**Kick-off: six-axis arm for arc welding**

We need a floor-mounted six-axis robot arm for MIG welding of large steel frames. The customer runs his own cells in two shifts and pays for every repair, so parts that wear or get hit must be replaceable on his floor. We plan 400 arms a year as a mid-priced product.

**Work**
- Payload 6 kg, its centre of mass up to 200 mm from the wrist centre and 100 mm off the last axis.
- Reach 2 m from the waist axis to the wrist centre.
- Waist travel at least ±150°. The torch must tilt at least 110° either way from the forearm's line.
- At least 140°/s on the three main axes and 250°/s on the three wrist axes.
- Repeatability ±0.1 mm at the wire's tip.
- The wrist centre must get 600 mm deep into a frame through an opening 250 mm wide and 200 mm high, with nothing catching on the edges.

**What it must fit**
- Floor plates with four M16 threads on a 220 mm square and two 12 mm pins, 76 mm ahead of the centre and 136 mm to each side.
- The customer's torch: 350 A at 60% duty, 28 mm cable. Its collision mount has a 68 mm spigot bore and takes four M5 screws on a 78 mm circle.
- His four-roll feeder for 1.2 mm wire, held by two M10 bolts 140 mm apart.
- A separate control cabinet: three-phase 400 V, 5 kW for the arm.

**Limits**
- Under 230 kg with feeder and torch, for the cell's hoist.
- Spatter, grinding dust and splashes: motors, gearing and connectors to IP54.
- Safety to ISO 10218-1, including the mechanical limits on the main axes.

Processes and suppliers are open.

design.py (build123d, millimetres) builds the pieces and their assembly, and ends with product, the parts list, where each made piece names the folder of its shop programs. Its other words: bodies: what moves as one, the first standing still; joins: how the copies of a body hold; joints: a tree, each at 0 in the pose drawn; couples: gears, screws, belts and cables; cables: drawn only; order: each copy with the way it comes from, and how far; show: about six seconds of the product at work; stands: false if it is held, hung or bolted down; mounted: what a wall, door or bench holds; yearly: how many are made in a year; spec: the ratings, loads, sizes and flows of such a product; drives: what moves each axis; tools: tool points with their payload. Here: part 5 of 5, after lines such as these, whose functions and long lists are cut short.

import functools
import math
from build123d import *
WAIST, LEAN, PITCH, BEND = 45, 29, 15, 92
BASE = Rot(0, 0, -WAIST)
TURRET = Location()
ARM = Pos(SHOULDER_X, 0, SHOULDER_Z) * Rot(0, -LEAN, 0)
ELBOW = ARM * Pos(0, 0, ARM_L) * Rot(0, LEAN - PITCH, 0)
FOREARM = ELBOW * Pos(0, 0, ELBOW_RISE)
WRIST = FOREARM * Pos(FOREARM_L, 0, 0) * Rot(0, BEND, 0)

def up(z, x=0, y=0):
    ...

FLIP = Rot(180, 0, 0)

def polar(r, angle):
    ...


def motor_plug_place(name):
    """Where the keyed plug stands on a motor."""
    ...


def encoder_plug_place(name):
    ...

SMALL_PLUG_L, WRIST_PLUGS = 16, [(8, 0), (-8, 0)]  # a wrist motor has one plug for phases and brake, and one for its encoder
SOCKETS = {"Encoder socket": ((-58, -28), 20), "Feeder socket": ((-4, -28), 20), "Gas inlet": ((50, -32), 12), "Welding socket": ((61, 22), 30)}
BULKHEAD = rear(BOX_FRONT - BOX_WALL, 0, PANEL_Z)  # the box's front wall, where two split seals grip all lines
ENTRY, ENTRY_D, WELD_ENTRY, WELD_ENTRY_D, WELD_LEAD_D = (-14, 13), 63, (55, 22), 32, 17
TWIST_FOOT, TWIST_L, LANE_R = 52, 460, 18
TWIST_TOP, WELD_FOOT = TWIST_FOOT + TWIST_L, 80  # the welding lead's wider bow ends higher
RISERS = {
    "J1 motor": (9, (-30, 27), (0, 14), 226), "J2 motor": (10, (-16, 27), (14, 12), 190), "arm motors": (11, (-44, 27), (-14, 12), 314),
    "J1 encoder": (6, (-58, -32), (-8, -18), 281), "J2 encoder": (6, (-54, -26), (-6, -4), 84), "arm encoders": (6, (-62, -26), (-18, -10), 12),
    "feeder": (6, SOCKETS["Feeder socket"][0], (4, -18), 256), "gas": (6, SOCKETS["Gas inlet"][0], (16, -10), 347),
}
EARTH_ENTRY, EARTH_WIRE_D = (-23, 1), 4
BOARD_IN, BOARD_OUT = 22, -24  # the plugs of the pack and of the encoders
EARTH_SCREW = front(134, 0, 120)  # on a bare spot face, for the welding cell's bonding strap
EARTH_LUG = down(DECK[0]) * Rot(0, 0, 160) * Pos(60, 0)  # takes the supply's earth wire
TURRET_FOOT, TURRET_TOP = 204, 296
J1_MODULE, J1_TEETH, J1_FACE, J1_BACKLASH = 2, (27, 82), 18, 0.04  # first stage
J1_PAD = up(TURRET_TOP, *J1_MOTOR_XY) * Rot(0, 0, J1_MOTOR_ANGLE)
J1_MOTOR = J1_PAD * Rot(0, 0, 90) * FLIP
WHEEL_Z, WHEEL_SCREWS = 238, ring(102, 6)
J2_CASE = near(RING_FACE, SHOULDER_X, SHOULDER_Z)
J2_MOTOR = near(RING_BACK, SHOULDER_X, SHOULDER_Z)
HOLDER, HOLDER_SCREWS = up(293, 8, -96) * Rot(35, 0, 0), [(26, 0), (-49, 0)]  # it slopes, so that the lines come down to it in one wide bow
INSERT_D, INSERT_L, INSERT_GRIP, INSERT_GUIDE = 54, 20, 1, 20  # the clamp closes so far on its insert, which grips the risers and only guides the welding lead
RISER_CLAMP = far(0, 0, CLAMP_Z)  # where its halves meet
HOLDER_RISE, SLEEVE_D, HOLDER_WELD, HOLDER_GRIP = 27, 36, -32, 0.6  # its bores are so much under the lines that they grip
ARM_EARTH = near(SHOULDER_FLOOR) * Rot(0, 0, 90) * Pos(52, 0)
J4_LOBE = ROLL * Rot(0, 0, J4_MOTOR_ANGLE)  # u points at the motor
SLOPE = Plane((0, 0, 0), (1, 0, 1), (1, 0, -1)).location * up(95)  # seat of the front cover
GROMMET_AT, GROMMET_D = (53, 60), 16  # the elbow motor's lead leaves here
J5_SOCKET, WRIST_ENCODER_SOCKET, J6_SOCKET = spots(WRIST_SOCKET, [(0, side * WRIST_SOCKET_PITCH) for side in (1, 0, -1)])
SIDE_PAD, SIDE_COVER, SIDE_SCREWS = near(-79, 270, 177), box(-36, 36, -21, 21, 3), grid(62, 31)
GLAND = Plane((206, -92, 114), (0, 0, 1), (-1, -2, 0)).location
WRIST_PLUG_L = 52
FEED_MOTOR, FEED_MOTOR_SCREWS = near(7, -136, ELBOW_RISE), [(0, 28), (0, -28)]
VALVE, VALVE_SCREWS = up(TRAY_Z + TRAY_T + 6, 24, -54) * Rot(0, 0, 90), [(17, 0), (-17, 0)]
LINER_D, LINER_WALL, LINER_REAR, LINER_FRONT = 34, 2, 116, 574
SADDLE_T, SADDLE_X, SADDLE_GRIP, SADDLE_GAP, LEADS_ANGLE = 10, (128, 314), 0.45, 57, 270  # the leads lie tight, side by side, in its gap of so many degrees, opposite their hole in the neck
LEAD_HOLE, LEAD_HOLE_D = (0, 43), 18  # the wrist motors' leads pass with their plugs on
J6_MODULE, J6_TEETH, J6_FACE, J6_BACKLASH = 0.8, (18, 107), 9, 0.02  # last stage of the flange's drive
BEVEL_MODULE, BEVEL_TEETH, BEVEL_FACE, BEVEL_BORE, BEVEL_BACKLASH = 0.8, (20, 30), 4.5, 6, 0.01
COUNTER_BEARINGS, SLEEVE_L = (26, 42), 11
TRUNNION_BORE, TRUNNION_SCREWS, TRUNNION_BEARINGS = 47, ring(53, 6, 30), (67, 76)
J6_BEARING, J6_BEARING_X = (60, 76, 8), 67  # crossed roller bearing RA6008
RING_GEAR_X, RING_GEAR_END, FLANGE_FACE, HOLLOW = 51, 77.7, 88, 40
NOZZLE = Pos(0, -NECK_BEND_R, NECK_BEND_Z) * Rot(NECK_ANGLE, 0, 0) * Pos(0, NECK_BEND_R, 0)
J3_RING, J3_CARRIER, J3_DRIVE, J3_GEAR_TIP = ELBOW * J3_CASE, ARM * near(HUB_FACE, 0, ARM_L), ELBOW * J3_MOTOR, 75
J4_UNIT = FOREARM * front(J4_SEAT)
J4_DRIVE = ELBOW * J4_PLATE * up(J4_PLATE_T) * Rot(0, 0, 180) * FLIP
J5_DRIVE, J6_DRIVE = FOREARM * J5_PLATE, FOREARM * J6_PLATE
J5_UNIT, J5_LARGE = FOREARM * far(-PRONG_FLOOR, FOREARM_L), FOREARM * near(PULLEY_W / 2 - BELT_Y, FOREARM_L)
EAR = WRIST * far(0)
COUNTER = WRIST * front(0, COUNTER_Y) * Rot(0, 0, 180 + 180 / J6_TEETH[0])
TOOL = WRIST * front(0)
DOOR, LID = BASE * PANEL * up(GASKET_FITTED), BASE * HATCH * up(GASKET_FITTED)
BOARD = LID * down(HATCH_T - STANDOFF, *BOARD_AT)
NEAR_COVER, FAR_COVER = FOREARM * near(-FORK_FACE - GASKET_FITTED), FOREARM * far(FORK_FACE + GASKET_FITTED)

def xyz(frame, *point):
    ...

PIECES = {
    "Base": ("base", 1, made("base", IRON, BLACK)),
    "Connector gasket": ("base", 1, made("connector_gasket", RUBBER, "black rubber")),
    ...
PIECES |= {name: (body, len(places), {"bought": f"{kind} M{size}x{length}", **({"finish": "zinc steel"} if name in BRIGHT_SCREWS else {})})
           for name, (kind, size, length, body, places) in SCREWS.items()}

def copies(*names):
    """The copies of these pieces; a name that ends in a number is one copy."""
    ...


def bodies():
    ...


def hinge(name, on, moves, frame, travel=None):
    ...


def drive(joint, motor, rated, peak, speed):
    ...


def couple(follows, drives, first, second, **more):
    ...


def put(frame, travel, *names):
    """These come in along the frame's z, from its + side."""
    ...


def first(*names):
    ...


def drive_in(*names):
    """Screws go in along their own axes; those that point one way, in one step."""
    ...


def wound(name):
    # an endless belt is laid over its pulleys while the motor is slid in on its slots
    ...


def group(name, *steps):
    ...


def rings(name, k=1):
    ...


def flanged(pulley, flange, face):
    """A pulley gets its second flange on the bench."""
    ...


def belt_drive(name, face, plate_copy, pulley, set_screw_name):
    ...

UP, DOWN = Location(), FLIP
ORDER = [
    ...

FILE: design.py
    group("trunnion",
          first("Trunnion"), put(EAR * FLIP, 20, *rings("Support bearing")), group("bevel shaft", first("Bevel shaft"), put(EAR, 26, *rings("Bevel bearing"))),
          put(EAR * FLIP, 35, "@bevel shaft"), put(EAR, 17, *rings("Bevel bearing", 2)), put(EAR * FLIP, 10, "Bevel shim"), put(EAR * FLIP, 10, "Bevel pinion")),
    flanged("J6 pulley", "J6 pulley flange", EAR * FLIP), flanged("J6 motor pulley", "J6 motor pulley flange", EAR),
    flanged("J5 pulley-1", "J5 pulley flange-1", EAR * FLIP), flanged("J5 pulley-2", "J5 pulley flange-2", EAR),
    put(EAR, 30, "@trunnion"), *drive_in("Trunnion screw, thread lock"), put(EAR, 15, "@J6 pulley"), put(EAR, 3, "Pulley washer"), *drive_in("J6 pulley screw, thread lock"),
    put(EAR * FLIP, 20, "@J5 pulley-2"), *drive_in("J5 input set screw, thread lock"),
    belt_drive("J5", J5_DRIVE, "Wrist motor plate-1", "@J5 pulley-1", "J5 motor set screw, thread lock"), put(J5_DRIVE, 140, "@J5 drive"), wound("J5 belt"), *drive_in("J5 plate screw, thread lock"),
    belt_drive("J6", J6_DRIVE, "Wrist motor plate-2", "@J6 motor pulley", "J6 motor set screw, thread lock"), put(J6_DRIVE, 140, "@J6 drive"), wound("J6 belt"), *drive_in("J6 plate screw, thread lock"),
    put(NEAR_COVER, 25, "Cover gasket-1"), put(NEAR_COVER, 25, "Near cover"), put(FAR_COVER, 25, "Cover gasket-2"), put(FAR_COVER, 25, "Far cover"), *drive_in("Near cover screw", "Far cover screw"),
    put(RISER_CLAMP, 10, "Riser clamp"), put(RISER_CLAMP, 35, "Riser clamp insert"), put(RISER_CLAMP, 35, "Riser clamp cap"), *drive_in("Riser clamp screw, thread lock"),
    put(ELBOW * GLAND, 20, "Conduit gland"), put(ELBOW, 16, "J5 wrist socket", "J6 wrist socket", "Wrist encoder socket"), put(ELBOW, 12, "J5 wrist plug", "J6 wrist plug", "Wrist encoder plug"),
    put(ELBOW * SLOPE, 10, "Elbow front cover"), put(ELBOW * SLOPE, 8, "Grommet"), put(ELBOW * SIDE_PAD, 10, "Elbow side cover"),
    *drive_in("Front cover screw", "Side cover screw"),
    group("connector plate",
          first("Connector plate"), put(DOOR, 40, "Power socket", *SOCKETS), put(DOOR * FLIP, 20, "Large lock nut", "Small lock nut"), put(DOOR * FLIP, 40, "Welding socket nut"), *drive_in("Socket screw")),
    put(DOOR, 110, "Entry seal", "Welding lead seal"), put(DOOR, 5, "Connector gasket"), put(DOOR, 40, "@connector plate"), put(BASE * EARTH_SCREW, 5, "Earth washer"), *drive_in("Panel screw", "Earth screw"),
    group("battery door", first("Battery cover"), put(UP, 12, "Standoff"), put(DOWN, 5, "Battery board", "Battery pack"), *drive_in("Board screw", "Battery screw")),
    put(UP, 5, "Battery gasket"), put(UP, 25, "@battery door"), *drive_in("Battery cover screw"),
    put(ELBOW, 10, "Feeder tray"), *drive_in("Tray screw, thread lock"),
    group("feeder", first("Feeder body"), put(ELBOW * FEED_MOTOR, 15, "Feed roll"), put(ELBOW * FEED_MOTOR, 10, "Feeder motor"), put(J4_UNIT, 55, "Torch socket"), put(ELBOW, 10, "Gas valve"),
          *drive_in("Feed motor screw", "Socket set screw", "Valve screw, thread lock")),
    put(ELBOW, 50, "@feeder"), *drive_in("Feeder bolt, thread lock"), put(ELBOW * FLIP, 20, "Feeder washer"), put(ELBOW * FLIP, 20, "Feeder nut"),
    put(ELBOW, 130, "Feeder hood"), *drive_in("Hood screw, thread lock"),
    put(TOOL, 50, "Cable bush"), put(TOOL, 15, "Insulator"), *drive_in("Tool screw, thread lock"), put(TOOL, 10, "Mount pin"), put(TOOL, 10, "Collision mount", "Mount stud"), *drive_in("Mount screw"),
    put(TOOL, 65, "Mount boot"), put(TOOL, 25, "Torch holder", "Torch swivel", "Swivel spindle"), put(TOOL, 45, "Torch neck"),
    put(TOOL * NOZZLE, 10, "Nozzle seat"), put(TOOL * NOZZLE, 15, "Contact tip"), put(TOOL * NOZZLE, 80, "Gas nozzle"),
]

# Bearing rings, lip seals, standoffs, buffers and pins are drawn at their nominal sizes: their own oversize, and seats of k5 and K7, make the fit
PRESSED = [
    ("Standoff", "Battery cover"), ("J1 lip seal", "Turret"), ("J2 lip seal", "Turret"), ("J3 lip seal", "Elbow housing"), ("J6 lip seal", "Wrist body"),
    ("Centre gear bearing inner ring", "J1 centre gear"), ("Centre gear bearing outer ring-2", "Turret"),
    ("Support bearing inner ring", "Trunnion"), ("Support bearing outer ring", "Fork"), ("Bevel bearing inner ring", "Bevel shaft"), ("Bevel bearing outer ring", "Trunnion"),
    ("Counter bearing inner ring", "Countershaft"), ("Counter bearing outer ring", "Eccentric bush"), ("Ear cap", "Wrist body"), ("Tool pin", "Tool flange"),
    ("Tube bush", "Cable tube"), ("Entry seal", "Base"), ("Welding lead seal", "Base"), ("Liner bush", "Fork"), ("Liner saddle", "Guide tube"), *(("Liner tube", saddle) for saddle in copies("Liner saddle")),
    ("Blanking cap", "Fork"), ("Small blanking cap", "Fork"),
    ("Shoulder dowel", "J2 reducer carrier"), ("Elbow dowel", "J3 reducer carrier"), ("Roll dowel", "J4 flexspline"), ("Neck dowel", "Neck"),
    ("Mount pin", "Insulator"), *zip(copies("Buffer"), copies("Stop post")),
    ("J4 input bearing inner ring", "J4 wave generator"), ("J4 input bearing outer ring", "J4 input housing"), ("Roll bearing inner ring", "Roll hub"),
    *zip(copies("J5 pulley flange"), copies("J5 pulley")), ("J6 motor pulley flange", "J6 motor pulley"), ("J6 pulley flange", "J6 pulley"),
    ("Feed roll", "Feeder body"),  # only the axle is pressed in: the roll turns on it, geared to the feeder's motor
]
# Retaining compound fills the play of the flats and the square that drive, fixes the sleeve that shuts a countershaft bearing in against its bush's lip,
# and holds the centre gear's lower bearing in its sliding seat, where no press reaches
BONDED = [("Bevel pinion", "Bevel shaft"), ("Bevel wheel", "Countershaft"), ("J6 pulley", "Bevel shaft"), ("Outer sleeve", "Eccentric bush"), ("Centre gear bearing outer ring", "J1 reducer carrier")]


def cable(d, finish, *legs):
    """A line through legs (body, frame, points); at each point it heads along the arc from the one before to the one after."""
    stations = [(body, Vector(*xyz(frame, *p))) for body, frame, points in legs for p in points]
    runs = [b - a for (_, a), (_, b) in zip(stations, stations[1:])]
    heads = [(a / a.length ** 2 + b / b.length ** 2).normalized() for a, b in zip(runs[:1] + runs, runs + runs[-1:])]
    return {"d": d, "finish": finish, "through": [[body, [round(v, 1) for v in at], [round(v, 3) for v in head]] for (body, at), head in zip(stations, heads)]}


def riser(name, finish, under_deck, *legs):
    """A line from its socket through the entry seal, down in a slack bow, and up the cable tube in its own lane. It is free from the seal to the riser clamp, and untwisted at the waist's zero."""
    d, socket, entry, angle = RISERS[name]
    x, y = polar(LANE_R, angle)
    return cable(d, finish, ("base", DOOR, [(*socket, -12), (*socket, -16)]), through_bulkhead(ENTRY, entry), ("base", BASE, [*under_deck, (x, y, TWIST_FOOT - 2), (x, y, TWIST_FOOT)]),
                 ("turret", TURRET, [(x, y, TWIST_TOP + z) for z in (0, INSERT_L, INSERT_L + 2)]), *legs)


def through_bulkhead(seal, at=(0, 0)):
    return "base", BASE * BULKHEAD * Pos(*seal), [(*at, z) for z in (6, 3, -15, -18)]


def to_holder(u, w):
    """Down into the sleeve's mouth."""
    return "turret", HOLDER, [(u, 22, HOLDER_RISE + w), (u, 0, HOLDER_RISE + w)]


def socket_lead(d, start, points, socket):
    """From its place in the gland through the elbow's hollow to the back of a wrist socket."""
    return cable(d, LEAD_BLACK, ("elbow", ELBOW * GLAND, [(*start, 4), (*start, -24)]), ("elbow", ELBOW, points), ("elbow", ELBOW * socket, [(0, 0, -18), (0, 0, -14)]))


def wrist_lead(k, end):
    """One of four, from its plug through both saddles, where it lies still, then half a turn round the liner as slack for the roll. The outer two feed the motors, the inner two their encoders."""
    side, outer = (1, 1, -1, -1)[k], k in (0, 3)
    lane, (u, v) = LEADS_ANGLE + SADDLE_GAP * (1.5 - k) / 4, (2.7 * side, 2.7 if outer else -2.7)
    y, z = polar(LINER_D / 2 + 3, lane)
    coil = [(x, *polar(r + 3 * outer, lane + share * (LEADS_ANGLE + 180 * side - lane))) for x, r, share in ((372, 32, 0.15), (412, 52, 0.45), (456, 52, 0.84))]
    plug = {0: J5_SOCKET, 3: J6_SOCKET}[k] if outer else WRIST_ENCODER_SOCKET * Pos(0, u)
    return cable(5, LEAD_BLACK, ("elbow", ELBOW * plug, [(0, 0, WRIST_PLUG_L), (0, 0, WRIST_PLUG_L + 4)]),
                 ("elbow", FOREARM, [(94, (y + plug.position.Y) / 2, z - 13), (120, y, z), (126, y, z), (322, y, z), (336, y, z)]),
                 ("forearm", FOREARM, [*coil, *((x, u, LEAD_HOLE[1] + v) for x in (500, 515, 560)), *end]))


LEAD_BLACK, SLEEVE_GREY, EARTH_GREEN = "black rubber", "#9c9ea6 plastic", "#7fae2c plastic"
ENCODER_SOCKET = SOCKETS["Encoder socket"][0]
SLEEVE_WAY = [("turret", TURRET, [(3, -164, 275), (7, -199, 261), (31, -245, 270), (82, -279, 346)]),
              ("lower arm", ARM, [(-38, -280, 30), (-7, -241, 110), (29, -213, 161), (42, -196, 210), (25, -189, 281), (-8, -198, 327), (-30, -215, 385), (-19, -219, 458), (3, -212, 496), (22, -193, 543), (25, -181, 588), (24, -179, 660)])]
# The harness's cloth sleeve is tied to the arm at the shoulder only. It snakes up the arm and bows out to its gland: 1223 mm, where the folded elbow takes 1177; its creases are left off
SLEEVE = cable(SLEEVE_D, SLEEVE_GREY, ("turret", HOLDER, [(0, 12, HOLDER_RISE), (0, -12, HOLDER_RISE), (0, -24, HOLDER_RISE)]), *SLEEVE_WAY,
               ("lower arm", ARM, [(0, -196, 725), (-23, -210, 779), (-48, -208, 824), (-58, -203, 876)]),
               ("elbow", ELBOW, [(-50, -198, 72), (-6, -201, 101), (66, -224, 100), (141, -216, 99), (181, -167, 108)]), ("elbow", ELBOW * GLAND, [(0, 0, 28), (0, 0, 4)]))


def band(station, width, finish):
    """A band round the sleeve, at one of its stations."""
    body, at, head = SLEEVE["through"][station]
    return {"d": SLEEVE_D + 3, "finish": finish, "through": [[body, [round(a + side * h * width / 2, 1) for a, h in zip(at, head)], head] for side in (-1, 1)]}


# Supply, all from the cabinet's drives and the welding power source through the base's sockets; the cabinet's two-channel stop circuit cuts the drives and the brake rail.
#   Motor phases, 400 V: J1 5 A (15 peak) and J2 12 A (28 peak) on the 40 A poles of the power socket's two 830 V modules, J3 3 A (9 peak) on 10 A poles of the first.
#   Motor phases, 200 V: J4 2.6 A (8 peak) on 10 A poles of the second; J5 and J6 1 A (3 peak) on the six-pole 830 V module. Then each motor's shielded 600 V lead and its plug.
#   J5 passes a 630 V wrist socket and J6 a 400 V one of another kind: three phases, the brake pair and earth in each.
#   Brakes, 24 V 3.5 A in all: the twelve-pole module, which carries nothing else, and a pair in each motor's lead, switched by that axis's drive.
#   Encoders, 5 V 0.6 A in all and one serial pair each: encoder socket, then the encoder leads. Battery rail 3.6 V 0.2 mA: pack, battery board, encoder socket.
#   Those of J5 and J6 pass the wrist encoder socket, which carries nothing else: six poles each, and the shields on its shell.
#   Feeder motor 24 V 4 A, its encoder 5 V, gas valve 24 V 0.3 A, collision switch 24 V: ten 5 A poles of the feeder socket, the thin line to the feeder, then the torch cable.
#   Welding current 350 A at 60%: welding socket, 70 mm2 lead outside the sleeve, torch socket, torch cable, swivel. The insulator keeps it from the arm; it returns by the work's own lead.
#   Earth: power socket, green wires, the lugs in base and lower arm; a core in each motor's lead earths that motor and its link. Fuses and breakers are in the cabinets.
#   Gas, 25 l/min: inlet, hose, valve, short hose, torch socket, torch cable, nozzle. Hoses are drawn solid, and the wire from the user's drum is left out
# The leads of J3 to J6 are drawn as bundles, and end where the sleeve takes them in or gives them out
CABLES = [
    riser("J1 motor", LEAD_BLACK, [(-82, -8, 25), (-66, -8, 18), (-35, -11, 19), (-19, -13, 31)],
          ("turret", TURRET, [(-31, 1, 572), (-65, 38, 580), (-101, 85, 556), (-134, 134, 490)]), ("turret", J1_MOTOR * motor_plug_place("J1"), [(0, 0, 42)])),
    riser("J2 motor", LEAD_BLACK, [(-113, 1, 42), (-89, 2, 22), (-68, 2, 13), (-44, 1, 15), (-24, -2, 31)],
          ("turret", TURRET, [(-27, 8, 564), (-58, 48, 574), (-73, 81, 540), (-50, 110, 507), (64, 165, 514), (128, 157, 530), (156, 122, 532)]), ("turret", J2_MOTOR * motor_plug_place("J2"), [(0, 0, 42)])),
    riser("arm motors", LEAD_BLACK, [(-72, -20, 30), (-57, -22, 19), (-39, -21, 11), (-19, -18, 11), (5, -15, 26)],
          ("turret", TURRET, [(-5, -25, 572), (-50, -55, 572), (-69, -74, 526), (-55, -76, 469), (-45, -69, 444)]), to_holder(0, -7)),
    riser("J1 encoder", LEAD_BLACK, [(-108, -33, 80), (-70, -41, 43), (-58, -39, 31), (-13, -26, 23)],
          ("turret", TURRET, [(-9, -26, 559), (-67, -33, 559), (-113, -25, 527), (-137, 3, 487)]), ("turret", J1_MOTOR * encoder_plug_place("J1"), [(0, 0, SMALL_PLUG_L + 6), (0, 0, SMALL_PLUG_L)])),
    riser("J2 encoder", LEAD_BLACK, [(-108, -7, 60), (-54, 47, 32), (-31, 44, 22), (-4, 26, 31)],
          ("turret", TURRET, [(-12, 19, 559), (-45, 46, 562), (-50, 67, 541), (-8, 104, 473)]), ("turret", J2_MOTOR * encoder_plug_place("J2"), [(0, 0, SMALL_PLUG_L + 20), (0, 0, SMALL_PLUG_L)])),
    riser("arm encoders", LEAD_BLACK, [(-105, -28, 74), (-55, -43, 59), (-18, -40, 21), (10, -18, 17)],
          ("turret", TURRET, [(16, -6, 556), (16, -33, 565), (16, -71, 527), (15, -83, 463), (17, -80, 408)]), to_holder(10, 1)),
    riser("gas", "#3a3c44 plastic", [(-72, -20, 54), (-63, -32, 45), (-3, -41, 13), (13, -27, 17)],
          ("turret", TURRET, [(22, -22, 559), (24, -50, 557), (24, -73, 525), (19, -76, 466), (11, -74, 392)]), to_holder(2, 10), *SLEEVE_WAY,
          ("lower arm", ARM, [(0, -182, 730), (-23, -190, 786), (-52, -193, 826), (-58, -191, 884)]), ("elbow", ELBOW, [(-30, -147, 122), (36, -115, 133), (62, -97, 160), (62, -69, 182)]),
          ("elbow", ELBOW * VALVE, [(-2, -22, 26), (0, -11, 26)])),
    riser("feeder", LEAD_BLACK, [(-78, -25, 45), (-62, -27, 33), (-44, -26, 23), (-21, -22, 25)],
          ("turret", TURRET, [(-22, -12, 574), (-51, 0, 628), (-54, 0, 644)]),
          ("lower arm", TURRET, [(-80, 0, 800), (-112, 0, 880), (-217, 0, 918), (-470, 0, 987), (-690, 0, 1085)]), ("elbow", TURRET, [(-740, 0, 1190), (-671, 0, 1258), (-560, -8, 1300)]),
          ("elbow", ELBOW, [(-161, -8, 204)])),
    cable(11, LEAD_BLACK, ("turret", TURRET, [(-54, 0, 644), (-60, 0, 681), (-65, 0, 718)])),  # the bend guards at both ends of that line
    cable(11, LEAD_BLACK, ("elbow", TURRET, [(-657, -1, 1267), (-620, -4, 1284), (-560, -8, 1300)])),
    # the welding lead rises on the axis and turns freely in the riser clamp: it twists from its seal, over a tall bow, to the twin clamp
    cable(WELD_LEAD_D, LEAD_BLACK, ("base", DOOR, [(*SOCKETS["Welding socket"][0], -30)]), through_bulkhead(WELD_ENTRY),
          ("base", BASE, [(-111, 55, 47), (-87, 53, 33), (-66, 45, 23), (-37, 29, 22), (-17, 14, 34), (-5, 4, 53), (0, 0, WELD_FOOT - 2), (0, 0, WELD_FOOT)]),
          ("turret", TURRET, [(0, 0, WELD_FOOT + TWIST_L), (0, 0, WELD_FOOT + TWIST_L + 2), (-26, -26, 605), (-82, -59, 612), (-135, -71, 557), (-125, -51, 468), (-62, -39, 395)]),
          ("turret", HOLDER, [(HOLDER_WELD, v, HOLDER_RISE) for v in (34, 12, -12)]), ("turret", TURRET, [(-22, -160, 292), (3, -206, 289), (57, -237, 294), (104, -266, 326)]),
          ("lower arm", ARM, [(-34, -253, 24), (-41, -216, 97), (-45, -206, 170), (-36, -180, 290), (-32, -176, 450), (-29, -171, 600), (-12, -166, 710), (-18, -177, 756), (-79, -195, 842), (-85, -194, 886)]),
          ("elbow", ELBOW, [(-43, -168, 116), (35, -143, 131), (74, -107, 151), (68, -52, 189), (20, -18, 220)])),
    cable(4, LEAD_BLACK, ("base", BOARD, [(BOARD_OUT, 0, 6), (BOARD_OUT, 0, 22)]), ("base", BASE, [(-189, -45, 100), (-166, -67, 97), (-181, -86, 111), (-197, -83, 115)]),
          ("base", DOOR, [(*ENCODER_SOCKET, -16), (*ENCODER_SOCKET, -12)])),  # long enough to lay the battery cover aside
    cable(EARTH_WIRE_D, EARTH_GREEN, ("base", DOOR, [(-64, 27, -12), (-64, 27, -16)]), through_bulkhead(ENTRY, EARTH_ENTRY),
          ("base", BASE, [(-86, -28, 66)]), ("base", BASE * EARTH_LUG, [(9.5, 0, 30), (9.5, 0, 12)])),
    cable(EARTH_WIRE_D, EARTH_GREEN, ("lower arm", ARM, [(-12, -234, 118), (-6, -232, 84)]), ("lower arm", ARM * ARM_EARTH, [(11, 0, 28), (9.5, 0, 12)])),
    *[cable(1.6, finish, ("base", LID, [(14, -6 * y, -17), (10, -3 * y, -27), (0, -y, -28)]), ("base", BOARD, [(BOARD_IN, y, 6)])) for finish, y in (("#b02020 plastic", 1.25), (LEAD_BLACK, -1.25))],
    SLEEVE, band(2, 9, "zinc steel"), band(-7, 7, "black plastic"),  # a clip and a tie close it
    {"d": SLEEVE_D + 3, "finish": "#b4b6bc plastic", "through": SLEEVE["through"][7:9]},  # its cuff at the shoulder
    cable(6, "#3a3c44 plastic", ("elbow", ELBOW * VALVE, [(0, 18, 26), (-2, 27, 29)]), ("elbow", ELBOW, [(-19, -54, 200), (-21, -40, 221), (-6, -22, 228), (1, -13, 225)])),
    cable(4, LEAD_BLACK, ("elbow", ELBOW, [(-161, -14, 200), (-166, -36, 178), (-140, -66, 166), (-30, -72, 166), (0, -62, 190), (13, -54, 216)])),
    cable(9, LEAD_BLACK, ("elbow", ELBOW * GLAND, [(0, 0, 4), (-10, 6, -36)]), ("elbow", ELBOW, [(177, -14, 68), (99, -47, 29)]),
          ("elbow", ELBOW * SLOPE, [(55, 58, -16), (*GROMMET_AT, -6), (*GROMMET_AT, 8), (49, 52, 30), (34, 30, 44), (26, 6, 40)]),
          ("elbow", ELBOW, [(101, 45, -28), (86, 47, -10)]), ("elbow", J3_DRIVE * motor_plug_place("J3"), [(0, 0, 16)])),
    cable(6, LEAD_BLACK, ("elbow", ELBOW * GLAND, [(0, 0, 4), (-2, 8, -48)]), ("elbow", ELBOW, [(230, -21, 73), (232, 4, 49), (227, 32, 53), (200, 59, 109)]),
          ("elbow", ELBOW * J4_LOBE, [(137, -50, 194), (174, -8, 192), (174, 50, 214), (148, 76, 244)]),
          ("elbow", J4_DRIVE * motor_plug_place("J4"), [(-2, -4, 28), (0, 0, 16)])),
    socket_lead(5, (8, -8), [(223, -51, 121), (115, -10, 71), (106, -10, 73)], J5_SOCKET),
    socket_lead(6, (11, 0), [(216, -54, 123), (141, -23, 69), (105, -29, 70)], WRIST_ENCODER_SOCKET),
    socket_lead(5, (9, 8), [(203, -43, 110), (145, -38, 73), (101, -52, 74)], J6_SOCKET),
    *[wrist_lead(k, end) for k, end in enumerate((
        [(580, 2, 50), (599, 9, 65), (617, 15, 67), (638, 22, 65), (648, 36, 61), (654, 46, 49.5)],
        [(576, -1, 44), (600, 0, 65), (623, 2, 67), (646, 8, 67), (668, 37, 63), (670, 46, 49.5)],
        [(575, -7, 41), (587, -24, 40), (593, -37, 41), (603.5, -46, 44)],
        [(571, -4, 46), (589, -22, 51), (599, -37, 54), (612, -45, 53), (625, -46, 49.5)]))],
    # the torch cable bows up between the prongs, and so has length to spare with the wrist straight
    cable(28, LEAD_BLACK, ("elbow", FOREARM, [(44, 0, 0), (116, 0, 0)]), ("forearm", FOREARM, [(320, 0, 0), (560, 0, 0), (574, 0, 0), (640, 0, -5), (716, 0, -12), (776, 0, 7), (836, 0, 39), (898, 0, 44), (974, 0, 6)]),
          ("wrist", WRIST, [(60, 0, 0), (100, 0, 0), (170, 0, 0)])),
]

product = {
    "name": "Six-axis hollow-wrist welding robot arm, 6 kg, 2 m reach",
    "yearly": 400,

    "pieces": {name: entry for name, (_, _, entry) in PIECES.items()},
    "bodies": bodies(),
    "joins": [[copy, copies(host)[0], "press"] for name, host in PRESSED for copy in copies(name)]
    + [["Grommet-1", "Elbow front cover-1", "snap"], ["J4 snap ring-1", "J4 input housing-1", "snap"]] + [[f"{name}-1", f"{host}-1", "glue"] for name, host in BONDED],
    "joints": [
        hinge("waist", "base", "turret", up(TURRET_FOOT), [-165 - WAIST, 165 - WAIST]),
        hinge("shoulder", "turret", "lower arm", J2_CASE, [-135 - LEAN, 80 - LEAN]),
        hinge("elbow", "lower arm", "elbow", J3_RING, [-81 + LEAN - PITCH, 155 + LEAN - PITCH]),
        hinge("roll", "elbow", "forearm", J4_UNIT, [-180, 180]),
        hinge("bend", "forearm", "wrist", EAR, [-130 - BEND, 130 - BEND]),
        hinge("twist", "wrist", "flange", TOOL * up(J6_BEARING_X), [-360, 360]),
        hinge("J1 centre gear", "turret", "J1 centre gear", up(WHEEL_Z)),
        hinge("J1 rotor", "turret", "J1 rotor", J1_PAD),
        hinge("J2 rotor", "turret", "J2 rotor", J2_MOTOR),
        hinge("J3 rotor", "elbow", "J3 rotor", J3_DRIVE),
        hinge("J4 input", "elbow", "J4 input", J4_UNIT),
        hinge("J4 rotor", "elbow", "J4 rotor", J4_DRIVE * FLIP),
        hinge("J5 input", "forearm", "J5 input", J5_UNIT),
        hinge("J5 rotor", "forearm", "J5 rotor", J5_DRIVE * FLIP),
        hinge("J6 countershaft", "wrist", "J6 countershaft", COUNTER * up(COUNTER_BEARINGS[0])),
        hinge("J6 bevel shaft", "wrist", "J6 bevel shaft", EAR * up(TRUNNION_BEARINGS[0])),
        hinge("J6 rotor", "forearm", "J6 rotor", J6_DRIVE),
    ],
    "couples": [
        # a cycloidal reducer's discs stand still on its carrier here, and its cranks are left out
        couple("J1 centre gear", "waist", "J1 centre gear", "J1 reducer carrier", ratio=-36.75, unit=True),
        couple("J1 rotor", "J1 centre gear", "J1 pinion", "J1 wheel", ratio=-J1_TEETH[1] / J1_TEETH[0]),
        couple("J2 rotor", "shoulder", "J2 input gear", "J2 reducer carrier", ratio=111, unit=True),
        couple("J3 rotor", "elbow", "J3 input gear", "J3 reducer carrier", ratio=-105, unit=True),
        couple("J4 input", "roll", "J4 wave generator", "J4 flexspline", ratio=-50, unit=True),
        couple("J4 rotor", "J4 input", "J4 motor pulley", "J4 pulley", belt="J4 belt-1"),
        couple("J5 input", "bend", "J5 wave generator", "J5 flexspline", ratio=-80, unit=True),
        couple("J5 rotor", "J5 input", "J5 pulley-1", "J5 pulley-2", belt="J5 belt-1"),
        couple("J6 countershaft", "twist", "Countershaft", "Ring gear", ratio=-J6_TEETH[1] / J6_TEETH[0]),
        couple("J6 bevel shaft", "J6 countershaft", "Bevel pinion", "Bevel wheel", ratio=-BEVEL_TEETH[1] / BEVEL_TEETH[0]),
        # the bend carries the bevel shaft's bearings round too, so this rotor also turns with the bend
        couple("J6 rotor", "J6 bevel shaft", "J6 motor pulley", "J6 pulley", belt="J6 belt-1"),
    ],
    "drives": [
        drive("waist", "J1", 490, 1225, 160), drive("shoulder", "J2", 1078, 2695, 160), drive("elbow", "J3", 280, 800, 160),
        drive("roll", "J4", 43, 92, 300), drive("bend", "J5", 19, 43, 300),
        {**drive("twist", "J6", 10, 14, 500), "with": "bend"},  # the drive's current limit holds the peak to what the countershaft's bearings bear
    ],
    "tools": [{"on": "Tool flange-1", "at": xyz(TOOL, 0, 0, FLANGE_FACE), "payload_kg": 6}],
    "cables": CABLES,
    "order": ORDER,
    "show": [
        {"move": {"waist": -30, "shoulder": -50, "elbow": -8, "bend": -38, "roll": 20, "twist": -60}, "seconds": 1.6},
        {"move": {"waist": 25, "shoulder": -50, "elbow": -8, "bend": -38, "roll": -20, "twist": 60}, "seconds": 2.2, "steady": True},
        {"move": {"waist": 40, "shoulder": -15, "elbow": 10, "bend": -110, "roll": -90, "twist": 320}, "seconds": 1.4},
        {"move": {"waist": 0, "shoulder": 0, "elbow": 0, "bend": 0, "roll": 0, "twist": 0}, "seconds": 1.4},
    ],
    "stands": False,
    "mounted": ["Base-1"],
    # IP54 holds for motors, reducers and the closed connector box; the cable ways and the feeder are open and drain
    "spec": {"grams": 204000, "volts": 400, "watts": 5000, "ip": 54},  # 195 kg of arm, and an estimated 9 kg of feeder and torch
}
